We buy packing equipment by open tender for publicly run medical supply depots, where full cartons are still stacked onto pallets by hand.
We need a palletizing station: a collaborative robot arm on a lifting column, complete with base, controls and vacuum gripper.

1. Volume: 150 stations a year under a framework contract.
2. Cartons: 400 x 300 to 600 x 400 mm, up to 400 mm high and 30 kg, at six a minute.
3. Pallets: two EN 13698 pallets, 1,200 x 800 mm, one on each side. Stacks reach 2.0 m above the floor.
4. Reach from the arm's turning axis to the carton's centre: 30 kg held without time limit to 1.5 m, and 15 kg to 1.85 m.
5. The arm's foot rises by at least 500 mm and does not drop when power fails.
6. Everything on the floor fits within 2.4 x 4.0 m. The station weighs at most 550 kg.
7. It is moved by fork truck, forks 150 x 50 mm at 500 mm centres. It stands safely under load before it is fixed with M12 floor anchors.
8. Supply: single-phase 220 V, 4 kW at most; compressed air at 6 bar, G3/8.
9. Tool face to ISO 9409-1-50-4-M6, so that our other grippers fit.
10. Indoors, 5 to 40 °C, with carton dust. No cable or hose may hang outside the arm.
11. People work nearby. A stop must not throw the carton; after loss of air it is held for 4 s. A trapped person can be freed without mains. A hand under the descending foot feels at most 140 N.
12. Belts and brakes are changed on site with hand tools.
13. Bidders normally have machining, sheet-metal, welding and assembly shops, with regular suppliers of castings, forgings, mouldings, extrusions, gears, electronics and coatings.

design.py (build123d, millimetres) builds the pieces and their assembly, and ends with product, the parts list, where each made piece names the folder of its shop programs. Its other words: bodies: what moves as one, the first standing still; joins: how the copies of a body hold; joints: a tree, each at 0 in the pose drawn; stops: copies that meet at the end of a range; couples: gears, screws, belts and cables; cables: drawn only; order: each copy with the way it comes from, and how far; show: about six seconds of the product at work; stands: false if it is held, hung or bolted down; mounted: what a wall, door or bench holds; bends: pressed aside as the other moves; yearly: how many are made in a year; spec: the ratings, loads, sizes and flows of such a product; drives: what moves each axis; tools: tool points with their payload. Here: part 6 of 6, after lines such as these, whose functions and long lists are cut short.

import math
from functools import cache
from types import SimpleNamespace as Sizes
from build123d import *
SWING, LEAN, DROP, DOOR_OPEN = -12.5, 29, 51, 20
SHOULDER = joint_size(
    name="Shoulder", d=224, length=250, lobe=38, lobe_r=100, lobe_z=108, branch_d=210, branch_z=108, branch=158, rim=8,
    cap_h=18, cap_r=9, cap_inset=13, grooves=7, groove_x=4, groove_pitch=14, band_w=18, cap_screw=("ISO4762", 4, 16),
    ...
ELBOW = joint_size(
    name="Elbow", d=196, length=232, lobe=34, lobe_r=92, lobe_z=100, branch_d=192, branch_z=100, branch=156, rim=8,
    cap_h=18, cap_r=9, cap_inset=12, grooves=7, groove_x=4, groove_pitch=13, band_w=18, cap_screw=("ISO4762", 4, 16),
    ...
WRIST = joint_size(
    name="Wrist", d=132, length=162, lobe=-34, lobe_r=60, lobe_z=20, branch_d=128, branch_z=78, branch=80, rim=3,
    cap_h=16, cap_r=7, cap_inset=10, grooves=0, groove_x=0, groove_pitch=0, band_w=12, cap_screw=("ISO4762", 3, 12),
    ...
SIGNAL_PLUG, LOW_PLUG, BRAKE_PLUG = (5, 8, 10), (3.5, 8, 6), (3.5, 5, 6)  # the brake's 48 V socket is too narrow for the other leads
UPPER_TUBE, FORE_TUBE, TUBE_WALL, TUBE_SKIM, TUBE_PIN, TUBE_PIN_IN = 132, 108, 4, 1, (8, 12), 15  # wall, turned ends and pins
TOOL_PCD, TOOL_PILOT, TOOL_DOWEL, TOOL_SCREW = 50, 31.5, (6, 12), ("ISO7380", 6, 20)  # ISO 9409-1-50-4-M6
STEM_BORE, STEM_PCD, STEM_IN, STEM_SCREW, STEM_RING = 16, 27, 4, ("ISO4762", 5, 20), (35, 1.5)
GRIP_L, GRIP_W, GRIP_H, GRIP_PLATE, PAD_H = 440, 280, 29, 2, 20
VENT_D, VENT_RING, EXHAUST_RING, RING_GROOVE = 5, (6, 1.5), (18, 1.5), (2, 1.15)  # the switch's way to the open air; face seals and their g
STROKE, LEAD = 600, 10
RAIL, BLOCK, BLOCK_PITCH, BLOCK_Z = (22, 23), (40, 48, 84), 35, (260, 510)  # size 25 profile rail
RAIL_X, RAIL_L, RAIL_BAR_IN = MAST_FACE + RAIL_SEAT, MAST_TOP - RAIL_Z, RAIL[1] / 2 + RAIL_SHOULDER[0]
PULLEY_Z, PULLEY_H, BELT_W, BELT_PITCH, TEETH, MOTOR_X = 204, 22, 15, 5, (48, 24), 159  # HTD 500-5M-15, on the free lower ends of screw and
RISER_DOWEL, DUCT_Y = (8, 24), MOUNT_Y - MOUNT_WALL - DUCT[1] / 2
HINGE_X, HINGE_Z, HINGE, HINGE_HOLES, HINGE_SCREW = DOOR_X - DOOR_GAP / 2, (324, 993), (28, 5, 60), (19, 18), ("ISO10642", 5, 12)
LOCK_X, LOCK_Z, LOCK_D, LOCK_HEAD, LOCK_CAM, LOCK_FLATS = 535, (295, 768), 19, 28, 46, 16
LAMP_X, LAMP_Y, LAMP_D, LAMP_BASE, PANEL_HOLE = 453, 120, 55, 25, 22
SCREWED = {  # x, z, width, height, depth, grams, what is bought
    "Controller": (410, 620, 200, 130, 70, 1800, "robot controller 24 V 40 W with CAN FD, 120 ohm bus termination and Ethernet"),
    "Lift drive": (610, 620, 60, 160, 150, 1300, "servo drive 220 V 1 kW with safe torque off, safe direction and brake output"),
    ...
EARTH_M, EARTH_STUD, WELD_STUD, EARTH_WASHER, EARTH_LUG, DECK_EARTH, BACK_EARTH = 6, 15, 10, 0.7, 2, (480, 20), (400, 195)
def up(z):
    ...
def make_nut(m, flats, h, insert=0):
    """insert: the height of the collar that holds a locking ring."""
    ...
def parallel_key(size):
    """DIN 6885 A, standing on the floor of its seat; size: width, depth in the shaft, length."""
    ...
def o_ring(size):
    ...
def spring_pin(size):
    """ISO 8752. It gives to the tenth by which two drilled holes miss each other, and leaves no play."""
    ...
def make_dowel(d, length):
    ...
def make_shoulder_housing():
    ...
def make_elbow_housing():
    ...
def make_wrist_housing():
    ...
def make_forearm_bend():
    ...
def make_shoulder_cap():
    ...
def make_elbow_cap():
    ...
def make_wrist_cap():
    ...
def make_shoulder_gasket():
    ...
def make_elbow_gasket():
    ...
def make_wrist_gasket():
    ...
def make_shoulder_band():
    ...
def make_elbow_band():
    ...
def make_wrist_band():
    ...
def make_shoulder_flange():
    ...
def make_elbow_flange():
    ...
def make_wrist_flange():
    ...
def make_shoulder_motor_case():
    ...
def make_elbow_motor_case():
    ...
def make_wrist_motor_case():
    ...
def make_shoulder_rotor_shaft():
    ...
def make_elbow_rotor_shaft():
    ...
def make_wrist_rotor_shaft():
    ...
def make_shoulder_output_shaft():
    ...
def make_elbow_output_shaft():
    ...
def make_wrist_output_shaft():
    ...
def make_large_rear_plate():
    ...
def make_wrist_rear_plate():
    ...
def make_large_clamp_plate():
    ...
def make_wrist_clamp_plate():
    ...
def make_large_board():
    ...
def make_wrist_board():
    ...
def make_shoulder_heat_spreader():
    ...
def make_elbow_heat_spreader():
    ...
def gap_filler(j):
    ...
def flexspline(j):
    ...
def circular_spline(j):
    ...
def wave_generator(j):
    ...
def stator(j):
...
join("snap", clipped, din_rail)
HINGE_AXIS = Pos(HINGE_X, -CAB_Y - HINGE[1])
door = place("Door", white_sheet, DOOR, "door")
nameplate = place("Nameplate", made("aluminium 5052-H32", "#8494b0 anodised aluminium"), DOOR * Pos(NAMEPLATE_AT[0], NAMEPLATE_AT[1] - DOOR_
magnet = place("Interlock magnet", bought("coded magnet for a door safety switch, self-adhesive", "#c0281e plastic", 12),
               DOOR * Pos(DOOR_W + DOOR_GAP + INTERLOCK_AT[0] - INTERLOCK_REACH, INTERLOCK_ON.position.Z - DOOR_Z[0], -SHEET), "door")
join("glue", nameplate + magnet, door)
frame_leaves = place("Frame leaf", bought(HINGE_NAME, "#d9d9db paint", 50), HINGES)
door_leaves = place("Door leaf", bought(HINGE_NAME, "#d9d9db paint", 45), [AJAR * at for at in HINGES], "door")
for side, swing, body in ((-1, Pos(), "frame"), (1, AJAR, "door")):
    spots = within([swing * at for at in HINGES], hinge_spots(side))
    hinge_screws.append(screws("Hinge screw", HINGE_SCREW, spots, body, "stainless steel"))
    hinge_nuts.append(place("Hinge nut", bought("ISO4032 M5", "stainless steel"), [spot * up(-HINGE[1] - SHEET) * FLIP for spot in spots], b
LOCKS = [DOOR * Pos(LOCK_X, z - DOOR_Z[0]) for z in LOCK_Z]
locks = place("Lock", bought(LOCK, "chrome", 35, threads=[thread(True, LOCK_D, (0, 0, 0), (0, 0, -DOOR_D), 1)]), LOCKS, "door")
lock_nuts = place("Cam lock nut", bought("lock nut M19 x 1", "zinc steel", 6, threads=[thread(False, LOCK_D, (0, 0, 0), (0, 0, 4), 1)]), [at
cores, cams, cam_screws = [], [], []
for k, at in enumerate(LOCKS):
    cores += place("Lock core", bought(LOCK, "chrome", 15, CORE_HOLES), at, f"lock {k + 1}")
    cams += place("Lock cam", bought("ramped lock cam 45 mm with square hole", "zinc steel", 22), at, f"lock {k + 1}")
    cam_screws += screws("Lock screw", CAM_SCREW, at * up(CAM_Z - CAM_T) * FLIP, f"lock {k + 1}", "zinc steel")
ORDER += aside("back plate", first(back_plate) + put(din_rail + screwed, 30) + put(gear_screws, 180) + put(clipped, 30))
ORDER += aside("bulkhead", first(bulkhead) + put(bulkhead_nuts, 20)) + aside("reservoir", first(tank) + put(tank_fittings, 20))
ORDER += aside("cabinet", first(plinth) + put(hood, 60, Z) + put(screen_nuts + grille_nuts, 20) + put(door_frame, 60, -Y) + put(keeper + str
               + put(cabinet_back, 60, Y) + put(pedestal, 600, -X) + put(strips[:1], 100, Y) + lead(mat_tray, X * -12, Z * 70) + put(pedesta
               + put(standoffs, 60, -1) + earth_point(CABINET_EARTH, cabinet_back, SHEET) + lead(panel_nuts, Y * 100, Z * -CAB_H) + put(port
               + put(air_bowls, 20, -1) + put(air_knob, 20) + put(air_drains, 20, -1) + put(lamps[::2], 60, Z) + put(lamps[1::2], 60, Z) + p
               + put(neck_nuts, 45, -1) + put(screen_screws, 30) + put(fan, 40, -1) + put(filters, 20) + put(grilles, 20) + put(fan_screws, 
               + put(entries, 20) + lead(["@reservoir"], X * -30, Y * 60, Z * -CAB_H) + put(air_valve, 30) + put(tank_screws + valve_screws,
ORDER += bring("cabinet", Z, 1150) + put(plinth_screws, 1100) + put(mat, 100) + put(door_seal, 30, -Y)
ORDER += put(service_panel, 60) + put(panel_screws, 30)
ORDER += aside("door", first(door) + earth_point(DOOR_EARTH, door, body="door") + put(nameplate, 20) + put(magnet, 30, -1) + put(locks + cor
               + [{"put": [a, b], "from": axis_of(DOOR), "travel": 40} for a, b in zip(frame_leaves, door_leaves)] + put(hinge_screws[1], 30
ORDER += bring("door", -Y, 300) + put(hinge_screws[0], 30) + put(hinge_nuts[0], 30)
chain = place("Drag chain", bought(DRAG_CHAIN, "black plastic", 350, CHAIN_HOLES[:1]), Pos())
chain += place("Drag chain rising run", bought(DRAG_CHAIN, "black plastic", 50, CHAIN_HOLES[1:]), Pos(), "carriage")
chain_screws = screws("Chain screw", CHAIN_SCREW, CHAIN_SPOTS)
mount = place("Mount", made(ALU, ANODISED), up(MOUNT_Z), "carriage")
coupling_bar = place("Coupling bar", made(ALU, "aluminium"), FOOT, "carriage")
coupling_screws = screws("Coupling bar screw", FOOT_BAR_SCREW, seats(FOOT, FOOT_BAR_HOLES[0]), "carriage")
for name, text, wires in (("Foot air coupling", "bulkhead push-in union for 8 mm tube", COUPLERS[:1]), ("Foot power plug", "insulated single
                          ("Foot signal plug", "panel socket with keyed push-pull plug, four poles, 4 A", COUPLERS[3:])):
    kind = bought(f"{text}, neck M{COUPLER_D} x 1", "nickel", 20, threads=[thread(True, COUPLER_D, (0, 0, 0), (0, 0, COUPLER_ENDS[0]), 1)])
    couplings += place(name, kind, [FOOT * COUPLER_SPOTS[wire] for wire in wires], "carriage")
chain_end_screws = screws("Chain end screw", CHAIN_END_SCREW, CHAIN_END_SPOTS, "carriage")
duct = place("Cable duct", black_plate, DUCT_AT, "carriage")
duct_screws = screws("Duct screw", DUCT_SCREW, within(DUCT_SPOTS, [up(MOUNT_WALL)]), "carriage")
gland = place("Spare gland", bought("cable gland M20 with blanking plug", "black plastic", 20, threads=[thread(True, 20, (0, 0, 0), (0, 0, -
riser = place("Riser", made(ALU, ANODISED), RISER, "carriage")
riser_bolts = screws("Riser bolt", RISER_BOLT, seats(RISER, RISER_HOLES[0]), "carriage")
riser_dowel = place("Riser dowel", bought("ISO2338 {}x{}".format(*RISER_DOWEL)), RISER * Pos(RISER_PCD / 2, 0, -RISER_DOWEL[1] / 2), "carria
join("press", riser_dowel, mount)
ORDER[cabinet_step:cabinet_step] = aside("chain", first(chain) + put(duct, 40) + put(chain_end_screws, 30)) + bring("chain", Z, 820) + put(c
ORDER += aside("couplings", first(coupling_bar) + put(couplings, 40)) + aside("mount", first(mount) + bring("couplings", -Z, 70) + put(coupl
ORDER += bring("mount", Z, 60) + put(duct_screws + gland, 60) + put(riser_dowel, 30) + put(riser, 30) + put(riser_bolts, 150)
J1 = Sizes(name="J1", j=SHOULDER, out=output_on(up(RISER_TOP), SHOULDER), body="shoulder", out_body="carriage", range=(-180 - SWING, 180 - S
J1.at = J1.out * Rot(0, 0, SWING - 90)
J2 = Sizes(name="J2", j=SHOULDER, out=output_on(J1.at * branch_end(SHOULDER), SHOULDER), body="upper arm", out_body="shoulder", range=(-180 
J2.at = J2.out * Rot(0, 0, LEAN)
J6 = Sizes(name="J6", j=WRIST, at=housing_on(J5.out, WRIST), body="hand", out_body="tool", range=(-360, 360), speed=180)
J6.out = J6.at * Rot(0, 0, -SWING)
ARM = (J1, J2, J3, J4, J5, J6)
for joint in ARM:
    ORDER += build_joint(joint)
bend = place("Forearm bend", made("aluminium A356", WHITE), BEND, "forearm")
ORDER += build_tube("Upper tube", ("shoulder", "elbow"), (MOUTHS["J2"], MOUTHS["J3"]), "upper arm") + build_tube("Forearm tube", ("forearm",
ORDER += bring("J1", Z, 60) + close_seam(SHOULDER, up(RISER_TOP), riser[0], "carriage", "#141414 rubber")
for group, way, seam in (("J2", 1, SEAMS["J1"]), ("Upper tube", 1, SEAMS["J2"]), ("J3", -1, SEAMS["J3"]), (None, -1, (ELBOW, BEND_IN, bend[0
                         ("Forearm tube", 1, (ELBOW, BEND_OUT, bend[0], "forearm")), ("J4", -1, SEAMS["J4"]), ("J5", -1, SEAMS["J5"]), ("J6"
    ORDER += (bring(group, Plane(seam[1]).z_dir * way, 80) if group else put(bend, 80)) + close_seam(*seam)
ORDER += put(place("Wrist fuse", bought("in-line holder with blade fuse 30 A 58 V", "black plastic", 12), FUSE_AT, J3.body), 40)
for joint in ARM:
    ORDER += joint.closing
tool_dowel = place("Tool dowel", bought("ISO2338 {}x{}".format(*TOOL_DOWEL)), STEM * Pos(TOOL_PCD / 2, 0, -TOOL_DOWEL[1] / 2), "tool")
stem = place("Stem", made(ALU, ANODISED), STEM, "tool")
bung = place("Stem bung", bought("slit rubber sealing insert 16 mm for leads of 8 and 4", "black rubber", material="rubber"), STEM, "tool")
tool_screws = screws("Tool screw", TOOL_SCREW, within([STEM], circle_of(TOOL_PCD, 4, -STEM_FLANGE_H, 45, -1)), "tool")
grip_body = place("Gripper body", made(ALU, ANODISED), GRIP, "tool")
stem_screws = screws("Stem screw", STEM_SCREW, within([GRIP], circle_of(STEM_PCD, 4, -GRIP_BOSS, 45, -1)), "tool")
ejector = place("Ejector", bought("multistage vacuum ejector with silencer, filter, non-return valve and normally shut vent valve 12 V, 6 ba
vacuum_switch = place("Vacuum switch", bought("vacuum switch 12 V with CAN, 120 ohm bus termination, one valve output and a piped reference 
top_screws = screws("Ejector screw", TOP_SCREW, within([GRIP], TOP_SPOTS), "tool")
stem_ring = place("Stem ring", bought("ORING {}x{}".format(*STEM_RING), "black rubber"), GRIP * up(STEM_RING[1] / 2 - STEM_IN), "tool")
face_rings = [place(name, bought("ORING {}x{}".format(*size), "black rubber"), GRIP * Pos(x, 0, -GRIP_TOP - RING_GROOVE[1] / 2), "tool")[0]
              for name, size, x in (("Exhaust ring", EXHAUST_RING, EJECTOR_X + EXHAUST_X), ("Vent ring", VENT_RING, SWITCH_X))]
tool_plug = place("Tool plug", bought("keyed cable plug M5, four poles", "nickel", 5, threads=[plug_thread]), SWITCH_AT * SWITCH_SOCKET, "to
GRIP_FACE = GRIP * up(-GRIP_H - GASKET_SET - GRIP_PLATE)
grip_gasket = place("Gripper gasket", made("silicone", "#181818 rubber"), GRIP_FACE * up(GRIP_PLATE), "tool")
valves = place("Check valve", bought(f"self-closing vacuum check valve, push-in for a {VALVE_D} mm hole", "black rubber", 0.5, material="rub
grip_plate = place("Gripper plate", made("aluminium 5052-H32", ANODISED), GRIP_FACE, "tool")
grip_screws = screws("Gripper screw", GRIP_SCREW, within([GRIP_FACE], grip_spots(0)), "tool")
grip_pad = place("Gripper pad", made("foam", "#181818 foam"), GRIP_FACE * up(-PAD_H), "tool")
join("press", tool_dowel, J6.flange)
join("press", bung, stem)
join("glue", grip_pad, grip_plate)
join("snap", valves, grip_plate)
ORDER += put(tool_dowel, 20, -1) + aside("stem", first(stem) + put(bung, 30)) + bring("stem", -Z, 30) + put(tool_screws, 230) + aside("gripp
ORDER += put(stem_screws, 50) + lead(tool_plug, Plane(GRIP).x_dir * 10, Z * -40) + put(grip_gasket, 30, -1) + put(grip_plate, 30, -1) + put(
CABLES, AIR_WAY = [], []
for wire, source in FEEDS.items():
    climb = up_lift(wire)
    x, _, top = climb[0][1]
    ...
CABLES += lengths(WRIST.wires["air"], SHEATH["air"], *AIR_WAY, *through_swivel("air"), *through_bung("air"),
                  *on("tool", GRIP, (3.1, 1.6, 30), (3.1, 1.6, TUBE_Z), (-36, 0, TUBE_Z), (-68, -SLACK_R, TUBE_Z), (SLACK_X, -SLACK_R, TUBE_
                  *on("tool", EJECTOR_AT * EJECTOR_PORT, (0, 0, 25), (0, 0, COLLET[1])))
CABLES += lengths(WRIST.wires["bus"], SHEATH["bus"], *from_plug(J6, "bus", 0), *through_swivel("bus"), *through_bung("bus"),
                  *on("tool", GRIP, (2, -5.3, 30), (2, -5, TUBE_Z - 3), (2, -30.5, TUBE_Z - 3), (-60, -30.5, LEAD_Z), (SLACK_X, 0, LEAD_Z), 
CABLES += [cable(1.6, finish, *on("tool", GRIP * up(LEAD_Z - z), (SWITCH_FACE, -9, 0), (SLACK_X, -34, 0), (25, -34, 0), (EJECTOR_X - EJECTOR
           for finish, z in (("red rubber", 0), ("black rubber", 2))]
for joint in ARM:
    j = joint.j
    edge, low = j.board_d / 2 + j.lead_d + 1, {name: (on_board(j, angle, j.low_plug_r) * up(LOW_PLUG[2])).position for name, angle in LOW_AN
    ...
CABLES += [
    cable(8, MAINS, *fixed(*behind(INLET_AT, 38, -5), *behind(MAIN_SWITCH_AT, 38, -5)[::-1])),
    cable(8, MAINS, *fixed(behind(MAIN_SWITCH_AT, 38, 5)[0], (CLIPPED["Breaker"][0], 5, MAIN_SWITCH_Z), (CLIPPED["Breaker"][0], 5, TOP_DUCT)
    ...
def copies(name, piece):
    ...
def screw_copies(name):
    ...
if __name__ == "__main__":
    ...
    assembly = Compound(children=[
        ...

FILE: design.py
        *copies("Mains inlet", panel_device((34, 0, 22))),  # Mains inlet
        *copies("Main switch", panel_device((48, 0, 8), (20, 8, 30))),  # Main switch
        *copies("Lock nut", make_nut(PANEL_HOLE, 27, 5)),  # Lock nut
        *copies("Touch screen", make_screen()),  # Touch screen
        *screw_copies("Screen screw"),  # Screen screw
        *copies("Fan", make_fan()),  # Fan
        *copies("Filter grille", make_filter_grille()),  # Filter grille
        *copies("Filter mat", make_filter_mat()),  # Filter mat
        *screw_copies("Fan screw"),  # Fan screw
        *copies("Back plate", make_back_plate()),  # Back plate
        *screw_copies("Back plate screw"),  # Back plate screw
        *copies("DIN rail", make_din_rail()),  # DIN rail
        *copies("Terminal block", clipped_unit("Terminal block")),  # Terminal block
        *copies("PLC", clipped_unit("PLC")),  # PLC
        *copies("Logic supply", clipped_unit("Logic supply")),  # Logic supply
        *copies("Logic breaker", clipped_unit("Logic breaker")),  # Logic breaker
        *copies("Enable fuse", clipped_unit("Enable fuse")),  # Enable fuse
        *copies("Lift breaker", clipped_unit("Lift breaker")),  # Lift breaker
        *copies("Safety relay", clipped_unit("Safety relay")),  # Safety relay
        *copies("Contactor", clipped_unit("Contactor")),  # Contactor
        *copies("Second contactor", clipped_unit("Second contactor")),  # Second contactor
        *copies("Breaker", clipped_unit("Breaker")),  # Breaker
        *copies("Controller", screwed_unit(SCREWED["Controller"])),  # Controller
        *copies("Lift drive", screwed_unit(SCREWED["Lift drive"])),  # Lift drive
        *copies("Shunt", screwed_unit(SCREWED["Shunt"])),  # Shunt
        *copies("Arm supply", screwed_unit(SCREWED["Arm supply"])),  # Arm supply
        *copies("Link contactor", screwed_unit(SCREWED["Link contactor"])),  # Link contactor
        *copies("Earth bar", screwed_unit(SCREWED["Earth bar"])),  # Earth bar
        *copies("Enable supply", screwed_unit(SCREWED["Enable supply"])),  # Enable supply
        *copies("Buffer battery", screwed_unit(SCREWED["Buffer battery"])),  # Buffer battery
        *screw_copies("Switchgear screw"),  # Switchgear screw
        *copies("Door", make_door()),  # Door
        *copies("Nameplate", make_nameplate()),  # Nameplate
        *copies("Interlock magnet", make_interlock_magnet()),  # Interlock magnet
        *copies("Frame leaf", hinge_leaf(-1)),  # Frame leaf
        *copies("Door leaf", hinge_leaf(1)),  # Door leaf
        *screw_copies("Hinge screw"),  # Hinge screw
        *copies("Hinge nut", make_nut(5, 8, 4.7)),  # Hinge nut
        *copies("Lock", make_lock()),  # Lock
        *copies("Cam lock nut", make_nut(LOCK_D, 22, 4)),  # Cam lock nut
        *copies("Lock core", make_lock_core()),  # Lock core
        *copies("Lock cam", make_lock_cam()),  # Lock cam
        *screw_copies("Lock screw"),  # Lock screw
        *copies("Door stud", stud(EARTH_M, WELD_STUD)),  # Door stud
        *copies("Drag chain", drag_chain(False)),  # Drag chain
        *copies("Drag chain rising run", drag_chain(True)),  # Drag chain rising run
        *screw_copies("Chain screw"),  # Chain screw
        *copies("Mount", make_mount()),  # Mount
        *copies("Coupling bar", make_coupling_bar()),  # Coupling bar
        *screw_copies("Coupling bar screw"),  # Coupling bar screw
        *copies("Foot air coupling", make_coupling()),  # Foot air coupling
        *copies("Foot power plug", make_coupling()),  # Foot power plug
        *copies("Foot signal plug", make_coupling()),  # Foot signal plug
        *screw_copies("Chain end screw"),  # Chain end screw
        *copies("Cable duct", make_cable_duct()),  # Cable duct
        *screw_copies("Duct screw"),  # Duct screw
        *copies("Spare gland", make_gland()),  # Spare gland
        *copies("Riser", make_riser()),  # Riser
        *screw_copies("Riser bolt"),  # Riser bolt
        *copies("Riser dowel", make_dowel(*RISER_DOWEL)),  # Riser dowel
        *copies("Shoulder housing", make_shoulder_housing()),  # Shoulder housing
        *copies("Shoulder motor case", make_shoulder_motor_case()),  # Shoulder motor case
        *copies("Shoulder stator", stator(SHOULDER)),  # Shoulder stator
        *copies("Shoulder magnet ring", magnet_ring(SHOULDER)),  # Shoulder magnet ring
        *copies("Shoulder rotor shaft", make_shoulder_rotor_shaft()),  # Shoulder rotor shaft
        *copies("Large bearing inner ring", inner_ring(SHOULDER)),  # Large bearing inner ring
        *copies("Large bearing outer ring", outer_ring(SHOULDER)),  # Large bearing outer ring
        *copies("Large shaft seal", shaft_seal(SHOULDER)),  # Large shaft seal
        *copies("Large bore circlip", bore_clip(SHOULDER)),  # Large bore circlip
        *copies("Large shaft circlip", shaft_clip(SHOULDER)),  # Large shaft circlip
        *copies("Large tail bearing inner ring", inner_ring(SHOULDER.tail_bearing)),  # Large tail bearing inner ring
        *copies("Large tail bearing outer ring", outer_ring(SHOULDER.tail_bearing)),  # Large tail bearing outer ring
        *copies("Large tail seal", tail_seal(SHOULDER)),  # Large tail seal
        *copies("Large brake key", parallel_key(SHOULDER.brake_key)),  # Large brake key
        *copies("Large wave spring", wave_spring(SHOULDER)),  # Large wave spring
        *copies("Large rear plate", make_large_rear_plate()),  # Large rear plate
        *screw_copies("Large plate screw"),  # Large plate screw
        *copies("Large brake", brake_body(SHOULDER)),  # Large brake
        *copies("Large brake disc", brake_disc(SHOULDER)),  # Large brake disc
        *screw_copies("Large brake screw"),  # Large brake screw
        *screw_copies("Large set screw"),  # Large set screw
        *copies("Large motor code ring", motor_code_ring(SHOULDER)),  # Large motor code ring
        *copies("Shoulder flexspline", flexspline(SHOULDER)),  # Shoulder flexspline
        *copies("Shoulder circular spline", circular_spline(SHOULDER)),  # Shoulder circular spline
        *copies("Shoulder wave generator", wave_generator(SHOULDER)),  # Shoulder wave generator
        *screw_copies("Large cam screw"),  # Large cam screw
        *screw_copies("Shoulder reducer screw"),  # Shoulder reducer screw
        *copies("Shoulder output seal", output_seal(SHOULDER)),  # Shoulder output seal
        *copies("Foot flange", make_shoulder_flange()),  # Foot flange
        *copies("Shoulder output shaft", make_shoulder_output_shaft()),  # Shoulder output shaft
        *copies("Shoulder liner", liner(SHOULDER)),  # Shoulder liner
        *screw_copies("Shoulder output screw"),  # Shoulder output screw
        *copies("Large output code ring", output_code_ring(SHOULDER)),  # Large output code ring
        *copies("Large reader post", post(SHOULDER, 0)),  # Large reader post
        *copies("Large board post", post(SHOULDER, 1)),  # Large board post
        *copies("Large clamp post", post(SHOULDER, 2)),  # Large clamp post
        *copies("Large encoder reader", reader(SHOULDER)),  # Large encoder reader
        *copies("Large board", make_large_board()),  # Large board
        *copies("Large power plug", make_plug(SHOULDER.power_plug)),  # Large power plug
        *copies("Bus plug", make_plug(SIGNAL_PLUG)),  # Bus plug
        *copies("Large motor plug", make_plug(SHOULDER.motor_plug)),  # Large motor plug
        *copies("Lead plug", make_plug(LOW_PLUG)),  # Lead plug
        *copies("Brake plug", make_plug(BRAKE_PLUG)),  # Brake plug
        *copies("Shoulder heat spreader", make_shoulder_heat_spreader()),  # Shoulder heat spreader
        *copies("Shoulder gap filler", gap_filler(SHOULDER)),  # Shoulder gap filler
        *copies("Large clamp plate", make_large_clamp_plate()),  # Large clamp plate
        *copies("Large grommet", grommet(SHOULDER)),  # Large grommet
        *screw_copies("Large clamp screw"),  # Large clamp screw
        *copies("Air union", make_air_union()),  # Air union
        *copies("Shoulder gasket", make_shoulder_gasket()),  # Shoulder gasket
        *copies("Shoulder cap", make_shoulder_cap()),  # Shoulder cap
        *screw_copies("Large cap screw"),  # Large cap screw
        *copies("Shoulder flange", make_shoulder_flange()),  # Shoulder flange
        *copies("Elbow housing", make_elbow_housing()),  # Elbow housing
        *copies("Elbow motor case", make_elbow_motor_case()),  # Elbow motor case
        *copies("Elbow stator", stator(ELBOW)),  # Elbow stator
        *copies("Elbow magnet ring", magnet_ring(ELBOW)),  # Elbow magnet ring
        *copies("Elbow rotor shaft", make_elbow_rotor_shaft()),  # Elbow rotor shaft
        *copies("Elbow brake", brake_body(ELBOW)),  # Elbow brake
        *copies("Elbow brake disc", brake_disc(ELBOW)),  # Elbow brake disc
        *copies("Elbow flexspline", flexspline(ELBOW)),  # Elbow flexspline
        *copies("Elbow circular spline", circular_spline(ELBOW)),  # Elbow circular spline
        *copies("Elbow wave generator", wave_generator(ELBOW)),  # Elbow wave generator
        *screw_copies("Elbow reducer screw"),  # Elbow reducer screw
        *copies("Elbow output seal", output_seal(ELBOW)),  # Elbow output seal
        *copies("Elbow flange", make_elbow_flange()),  # Elbow flange
        *copies("Elbow output shaft", make_elbow_output_shaft()),  # Elbow output shaft
        *copies("Elbow liner", liner(ELBOW)),  # Elbow liner
        *screw_copies("Elbow output screw"),  # Elbow output screw
        *copies("Elbow heat spreader", make_elbow_heat_spreader()),  # Elbow heat spreader
        *copies("Elbow gap filler", gap_filler(ELBOW)),  # Elbow gap filler
        *copies("Elbow gasket", make_elbow_gasket()),  # Elbow gasket
        *copies("Elbow cap", make_elbow_cap()),  # Elbow cap
        *copies("Wrist housing", make_wrist_housing()),  # Wrist housing
        *copies("Wrist motor case", make_wrist_motor_case()),  # Wrist motor case
        *copies("Wrist stator", stator(WRIST)),  # Wrist stator
        *copies("Wrist magnet ring", magnet_ring(WRIST)),  # Wrist magnet ring
        *copies("Wrist rotor shaft", make_wrist_rotor_shaft()),  # Wrist rotor shaft
        *copies("Wrist bearing inner ring", inner_ring(WRIST)),  # Wrist bearing inner ring
        *copies("Wrist bearing outer ring", outer_ring(WRIST)),  # Wrist bearing outer ring
        *copies("Wrist shaft seal", shaft_seal(WRIST)),  # Wrist shaft seal
        *copies("Wrist bore circlip", bore_clip(WRIST)),  # Wrist bore circlip
        *copies("Wrist shaft circlip", shaft_clip(WRIST)),  # Wrist shaft circlip
        *copies("Wrist tail bearing inner ring", inner_ring(WRIST.tail_bearing)),  # Wrist tail bearing inner ring
        *copies("Wrist tail bearing outer ring", outer_ring(WRIST.tail_bearing)),  # Wrist tail bearing outer ring
        *copies("Wrist tail seal", tail_seal(WRIST)),  # Wrist tail seal
        *copies("Wrist brake key", parallel_key(WRIST.brake_key)),  # Wrist brake key
        *copies("Wrist wave spring", wave_spring(WRIST)),  # Wrist wave spring
        *copies("Wrist rear plate", make_wrist_rear_plate()),  # Wrist rear plate
        *screw_copies("Wrist plate screw"),  # Wrist plate screw
        *copies("Wrist brake", brake_body(WRIST)),  # Wrist brake
        *copies("Wrist brake disc", brake_disc(WRIST)),  # Wrist brake disc
        *screw_copies("Wrist brake screw"),  # Wrist brake screw
        *screw_copies("Wrist set screw"),  # Wrist set screw
        *copies("Wrist motor code ring", motor_code_ring(WRIST)),  # Wrist motor code ring
        *copies("Wrist flexspline", flexspline(WRIST)),  # Wrist flexspline
        *copies("Wrist circular spline", circular_spline(WRIST)),  # Wrist circular spline
        *copies("Wrist wave generator", wave_generator(WRIST)),  # Wrist wave generator
        *screw_copies("Wrist cam screw"),  # Wrist cam screw
        *screw_copies("Wrist reducer screw"),  # Wrist reducer screw
        *copies("Wrist output seal", output_seal(WRIST)),  # Wrist output seal
        *copies("Wrist flange", make_wrist_flange()),  # Wrist flange
        *copies("Wrist output shaft", make_wrist_output_shaft()),  # Wrist output shaft
        *copies("Wrist liner", liner(WRIST)),  # Wrist liner
        *screw_copies("Wrist output screw"),  # Wrist output screw
        *copies("Wrist output code ring", output_code_ring(WRIST)),  # Wrist output code ring
        *copies("Wrist reader post", post(WRIST, 0)),  # Wrist reader post
        *copies("Wrist board post", post(WRIST, 1)),  # Wrist board post
        *copies("Wrist clamp post", post(WRIST, 2)),  # Wrist clamp post
        *copies("Wrist encoder reader", reader(WRIST)),  # Wrist encoder reader
        *copies("Wrist board", make_wrist_board()),  # Wrist board
        *copies("Wrist power plug", make_plug(WRIST.power_plug)),  # Wrist power plug
        *copies("Wrist motor plug", make_plug(WRIST.motor_plug)),  # Wrist motor plug
        *copies("Wrist clamp plate", make_wrist_clamp_plate()),  # Wrist clamp plate
        *copies("Wrist grommet", grommet(WRIST)),  # Wrist grommet
        *screw_copies("Wrist clamp screw"),  # Wrist clamp screw
        *copies("Wrist gasket", make_wrist_gasket()),  # Wrist gasket
        *copies("Wrist cap", make_wrist_cap()),  # Wrist cap
        *screw_copies("Wrist cap screw"),  # Wrist cap screw
        *copies("Tool flange", make_tool_flange()),  # Tool flange
        *copies("Swivel", make_swivel()),  # Swivel
        *copies("Swivel core", make_swivel_core()),  # Swivel core
        *copies("Forearm bend", make_forearm_bend()),  # Forearm bend
        *copies("Upper tube", make_upper_tube()),  # Upper tube
        *copies("Shoulder socket", make_shoulder_socket()),  # Shoulder socket
        *copies("Tube pin", spring_pin(TUBE_PIN)),  # Tube pin
        *copies("Elbow socket", make_elbow_socket()),  # Elbow socket
        *copies("Forearm tube", make_forearm_tube()),  # Forearm tube
        *copies("Forearm socket", make_forearm_socket()),  # Forearm socket
        *copies("Wrist socket", make_wrist_socket()),  # Wrist socket
        *screw_copies("Shoulder ring screw"),  # Shoulder ring screw
        *copies("Large ring pin", spring_pin(SHOULDER.ring_pin)),  # Large ring pin
        *copies("Foot band", make_shoulder_band()),  # Foot band
        *copies("Shoulder band", make_shoulder_band()),  # Shoulder band
        *screw_copies("Elbow ring screw"),  # Elbow ring screw
        *copies("Elbow band", make_elbow_band()),  # Elbow band
        *screw_copies("Wrist ring screw"),  # Wrist ring screw
        *copies("Wrist ring pin", spring_pin(WRIST.ring_pin)),  # Wrist ring pin
        *copies("Wrist band", make_wrist_band()),  # Wrist band
        *copies("Wrist fuse", make_wrist_fuse()),  # Wrist fuse
        *copies("Tool dowel", make_dowel(*TOOL_DOWEL)),  # Tool dowel
        *copies("Stem", make_stem()),  # Stem
        *copies("Stem bung", make_stem_bung()),  # Stem bung

        *screw_copies("Tool screw"),  # Tool screw
        *copies("Gripper body", make_gripper_body()),  # Gripper body
        *screw_copies("Stem screw"),  # Stem screw
        *copies("Ejector", make_ejector()),  # Ejector
        *copies("Vacuum switch", make_vacuum_switch()),  # Vacuum switch
        *screw_copies("Ejector screw"),  # Ejector screw
        *copies("Stem ring", o_ring(STEM_RING)),  # Stem ring
        *copies("Exhaust ring", o_ring(EXHAUST_RING)),  # Exhaust ring
        *copies("Vent ring", o_ring(VENT_RING)),  # Vent ring
        *copies("Tool plug", make_tool_plug()),  # Tool plug
        *copies("Gripper gasket", make_gripper_gasket()),  # Gripper gasket
        *copies("Check valve", make_check_valve()),  # Check valve
        *copies("Gripper plate", make_gripper_plate()),  # Gripper plate
        *screw_copies("Gripper screw"),  # Gripper screw
        *copies("Gripper pad", make_gripper_pad()),  # Gripper pad
    ])

AXES = [{"name": "lift", "type": "slide", "on": "frame", "moves": "carriage", "at": [RAIL_X, 0, BLOCK_Z[1]], "axis": [0, 0, 1], "range": [0, STROKE]},
        {"name": "ball screw", "type": "hinge", "on": "frame", "moves": "ball screw", "at": [0, 0, DRIVE_TOP], "axis": [0, 0, 1]},
        {"name": "lift rotor", "type": "hinge", "on": "frame", "moves": "lift rotor", "at": [MOTOR_X, 0, DRIVE_TOP], "axis": [0, 0, 1]},
        {"name": "door", "type": "hinge", "on": "frame", "moves": "door", "at": list((HINGE_AXIS * up(HINGE_Z[0])).position), "axis": [0, 0, -1], "range": [-DOOR_OPEN, 180 - DOOR_OPEN], "holds_by": "hand"},
        *[{"name": f"lock {k + 1}", "type": "hinge", "on": "door", "moves": f"lock {k + 1}", "at": list(at.position), "axis": axis_of(at), "range": [0, 90], "holds_by": [locks[k], cores[k]]} for k, at in enumerate(LOCKS)]]
COUPLES = [{"follows": "ball screw", "drive": "lift", "ratio": -360 / LEAD, "between": ball_screw + ball_nut, "unit": True},
           {"follows": "lift rotor", "drive": "ball screw", "between": pulleys[::-1], "belt": belt[0]}]
DRIVES = [{"joint": "lift", "by": servo + servo_shaft, "rated": 3400, "peak": 10000, "speed": 250, "brake": True}]
for joint in ARM:
    carried = joint in (J1, J2)  # these two housings turn about their own outputs
    on, moves = (joint.out_body, joint.body) if carried else (joint.body, joint.out_body)
    line = {"type": "hinge", "at": list(joint.at.position), "axis": axis_of(joint.at)}
    AXES += [{"name": joint.name, "on": on, "moves": moves, **line, "range": list(joint.range)}, {"name": f"{joint.name} rotor", "on": joint.body, "moves": f"{joint.name} rotor", **line}]
    COUPLES.append({"follows": f"{joint.name} rotor", "drive": joint.name, "ratio": joint.j.ratio * (-1 if carried else 1), "between": joint.cam + (joint.flexspline if carried else joint.spline), "unit": True})
    DRIVES.append({"joint": joint.name, "by": joint.stator + joint.magnets, "rated": joint.j.rated, "peak": joint.j.peak, "speed": joint.speed, "brake": True})


def reach(lift, swing, lean, fold, tilt=0, turn=0, seconds=1):
    """A move of the cycle; J4 keeps the gripper level."""
    return {"move": {"lift": lift, "J1": swing, "J2": lean, "J3": fold, "J4": lean + fold, "J5": tilt, "J6": turn}, "seconds": seconds}


product = {
    "name": "Palletizing cobot on a lifting pedestal",
    "yearly": 150,
    "pieces": PIECES,
    "bodies": BODIES,
    "joins": JOINS,
    "joints": AXES,
    "stops": [{"joint": "lift", "at": 0, "between": strikers[:1] + buffers[:1]}, {"joint": "lift", "at": STROKE, "between": strikers[1:] + buffers[2:3]},
              {"joint": "door", "at": -DOOR_OPEN, "between": door + keeper}, {"joint": "door", "at": 180 - DOOR_OPEN, "between": door_leaves[:1] + frame_leaves[:1]}],
    "bends": [door_seal + door],
    "couples": COUPLES,
    "drives": DRIVES,
    "tools": [{"on": grip_pad[0], "at": list((GRIP_FACE * up(-PAD_H)).position), "payload_kg": 30}],
    "cables": CABLES,
    "order": ORDER,
    "show": [{"move": {"door": -DOOR_OPEN}, "seconds": 0.4}, {"move": {"lock 1": 90, "lock 2": 90}, "seconds": 0.2},
             reach(0, 0, 9, 3, seconds=0.6), reach(160, 0, -4, -8), reach(400, -85, 8, -28, 0, 90, 1.5), reach(360, -85, 18, -22, 0, 90, 0.7),
             reach(200, -40, -6, -14, 25, 45), reach(100, 0, 0, 0, seconds=0.8)],
    "stands": False,
    "mounted": tabs + feet,
    "spec": {"grams": 440000,
             "volts": 220, "watts": 4000, "mates": [[J6.flange[0], f"PCD {TOOL_PCD}"]]},
}
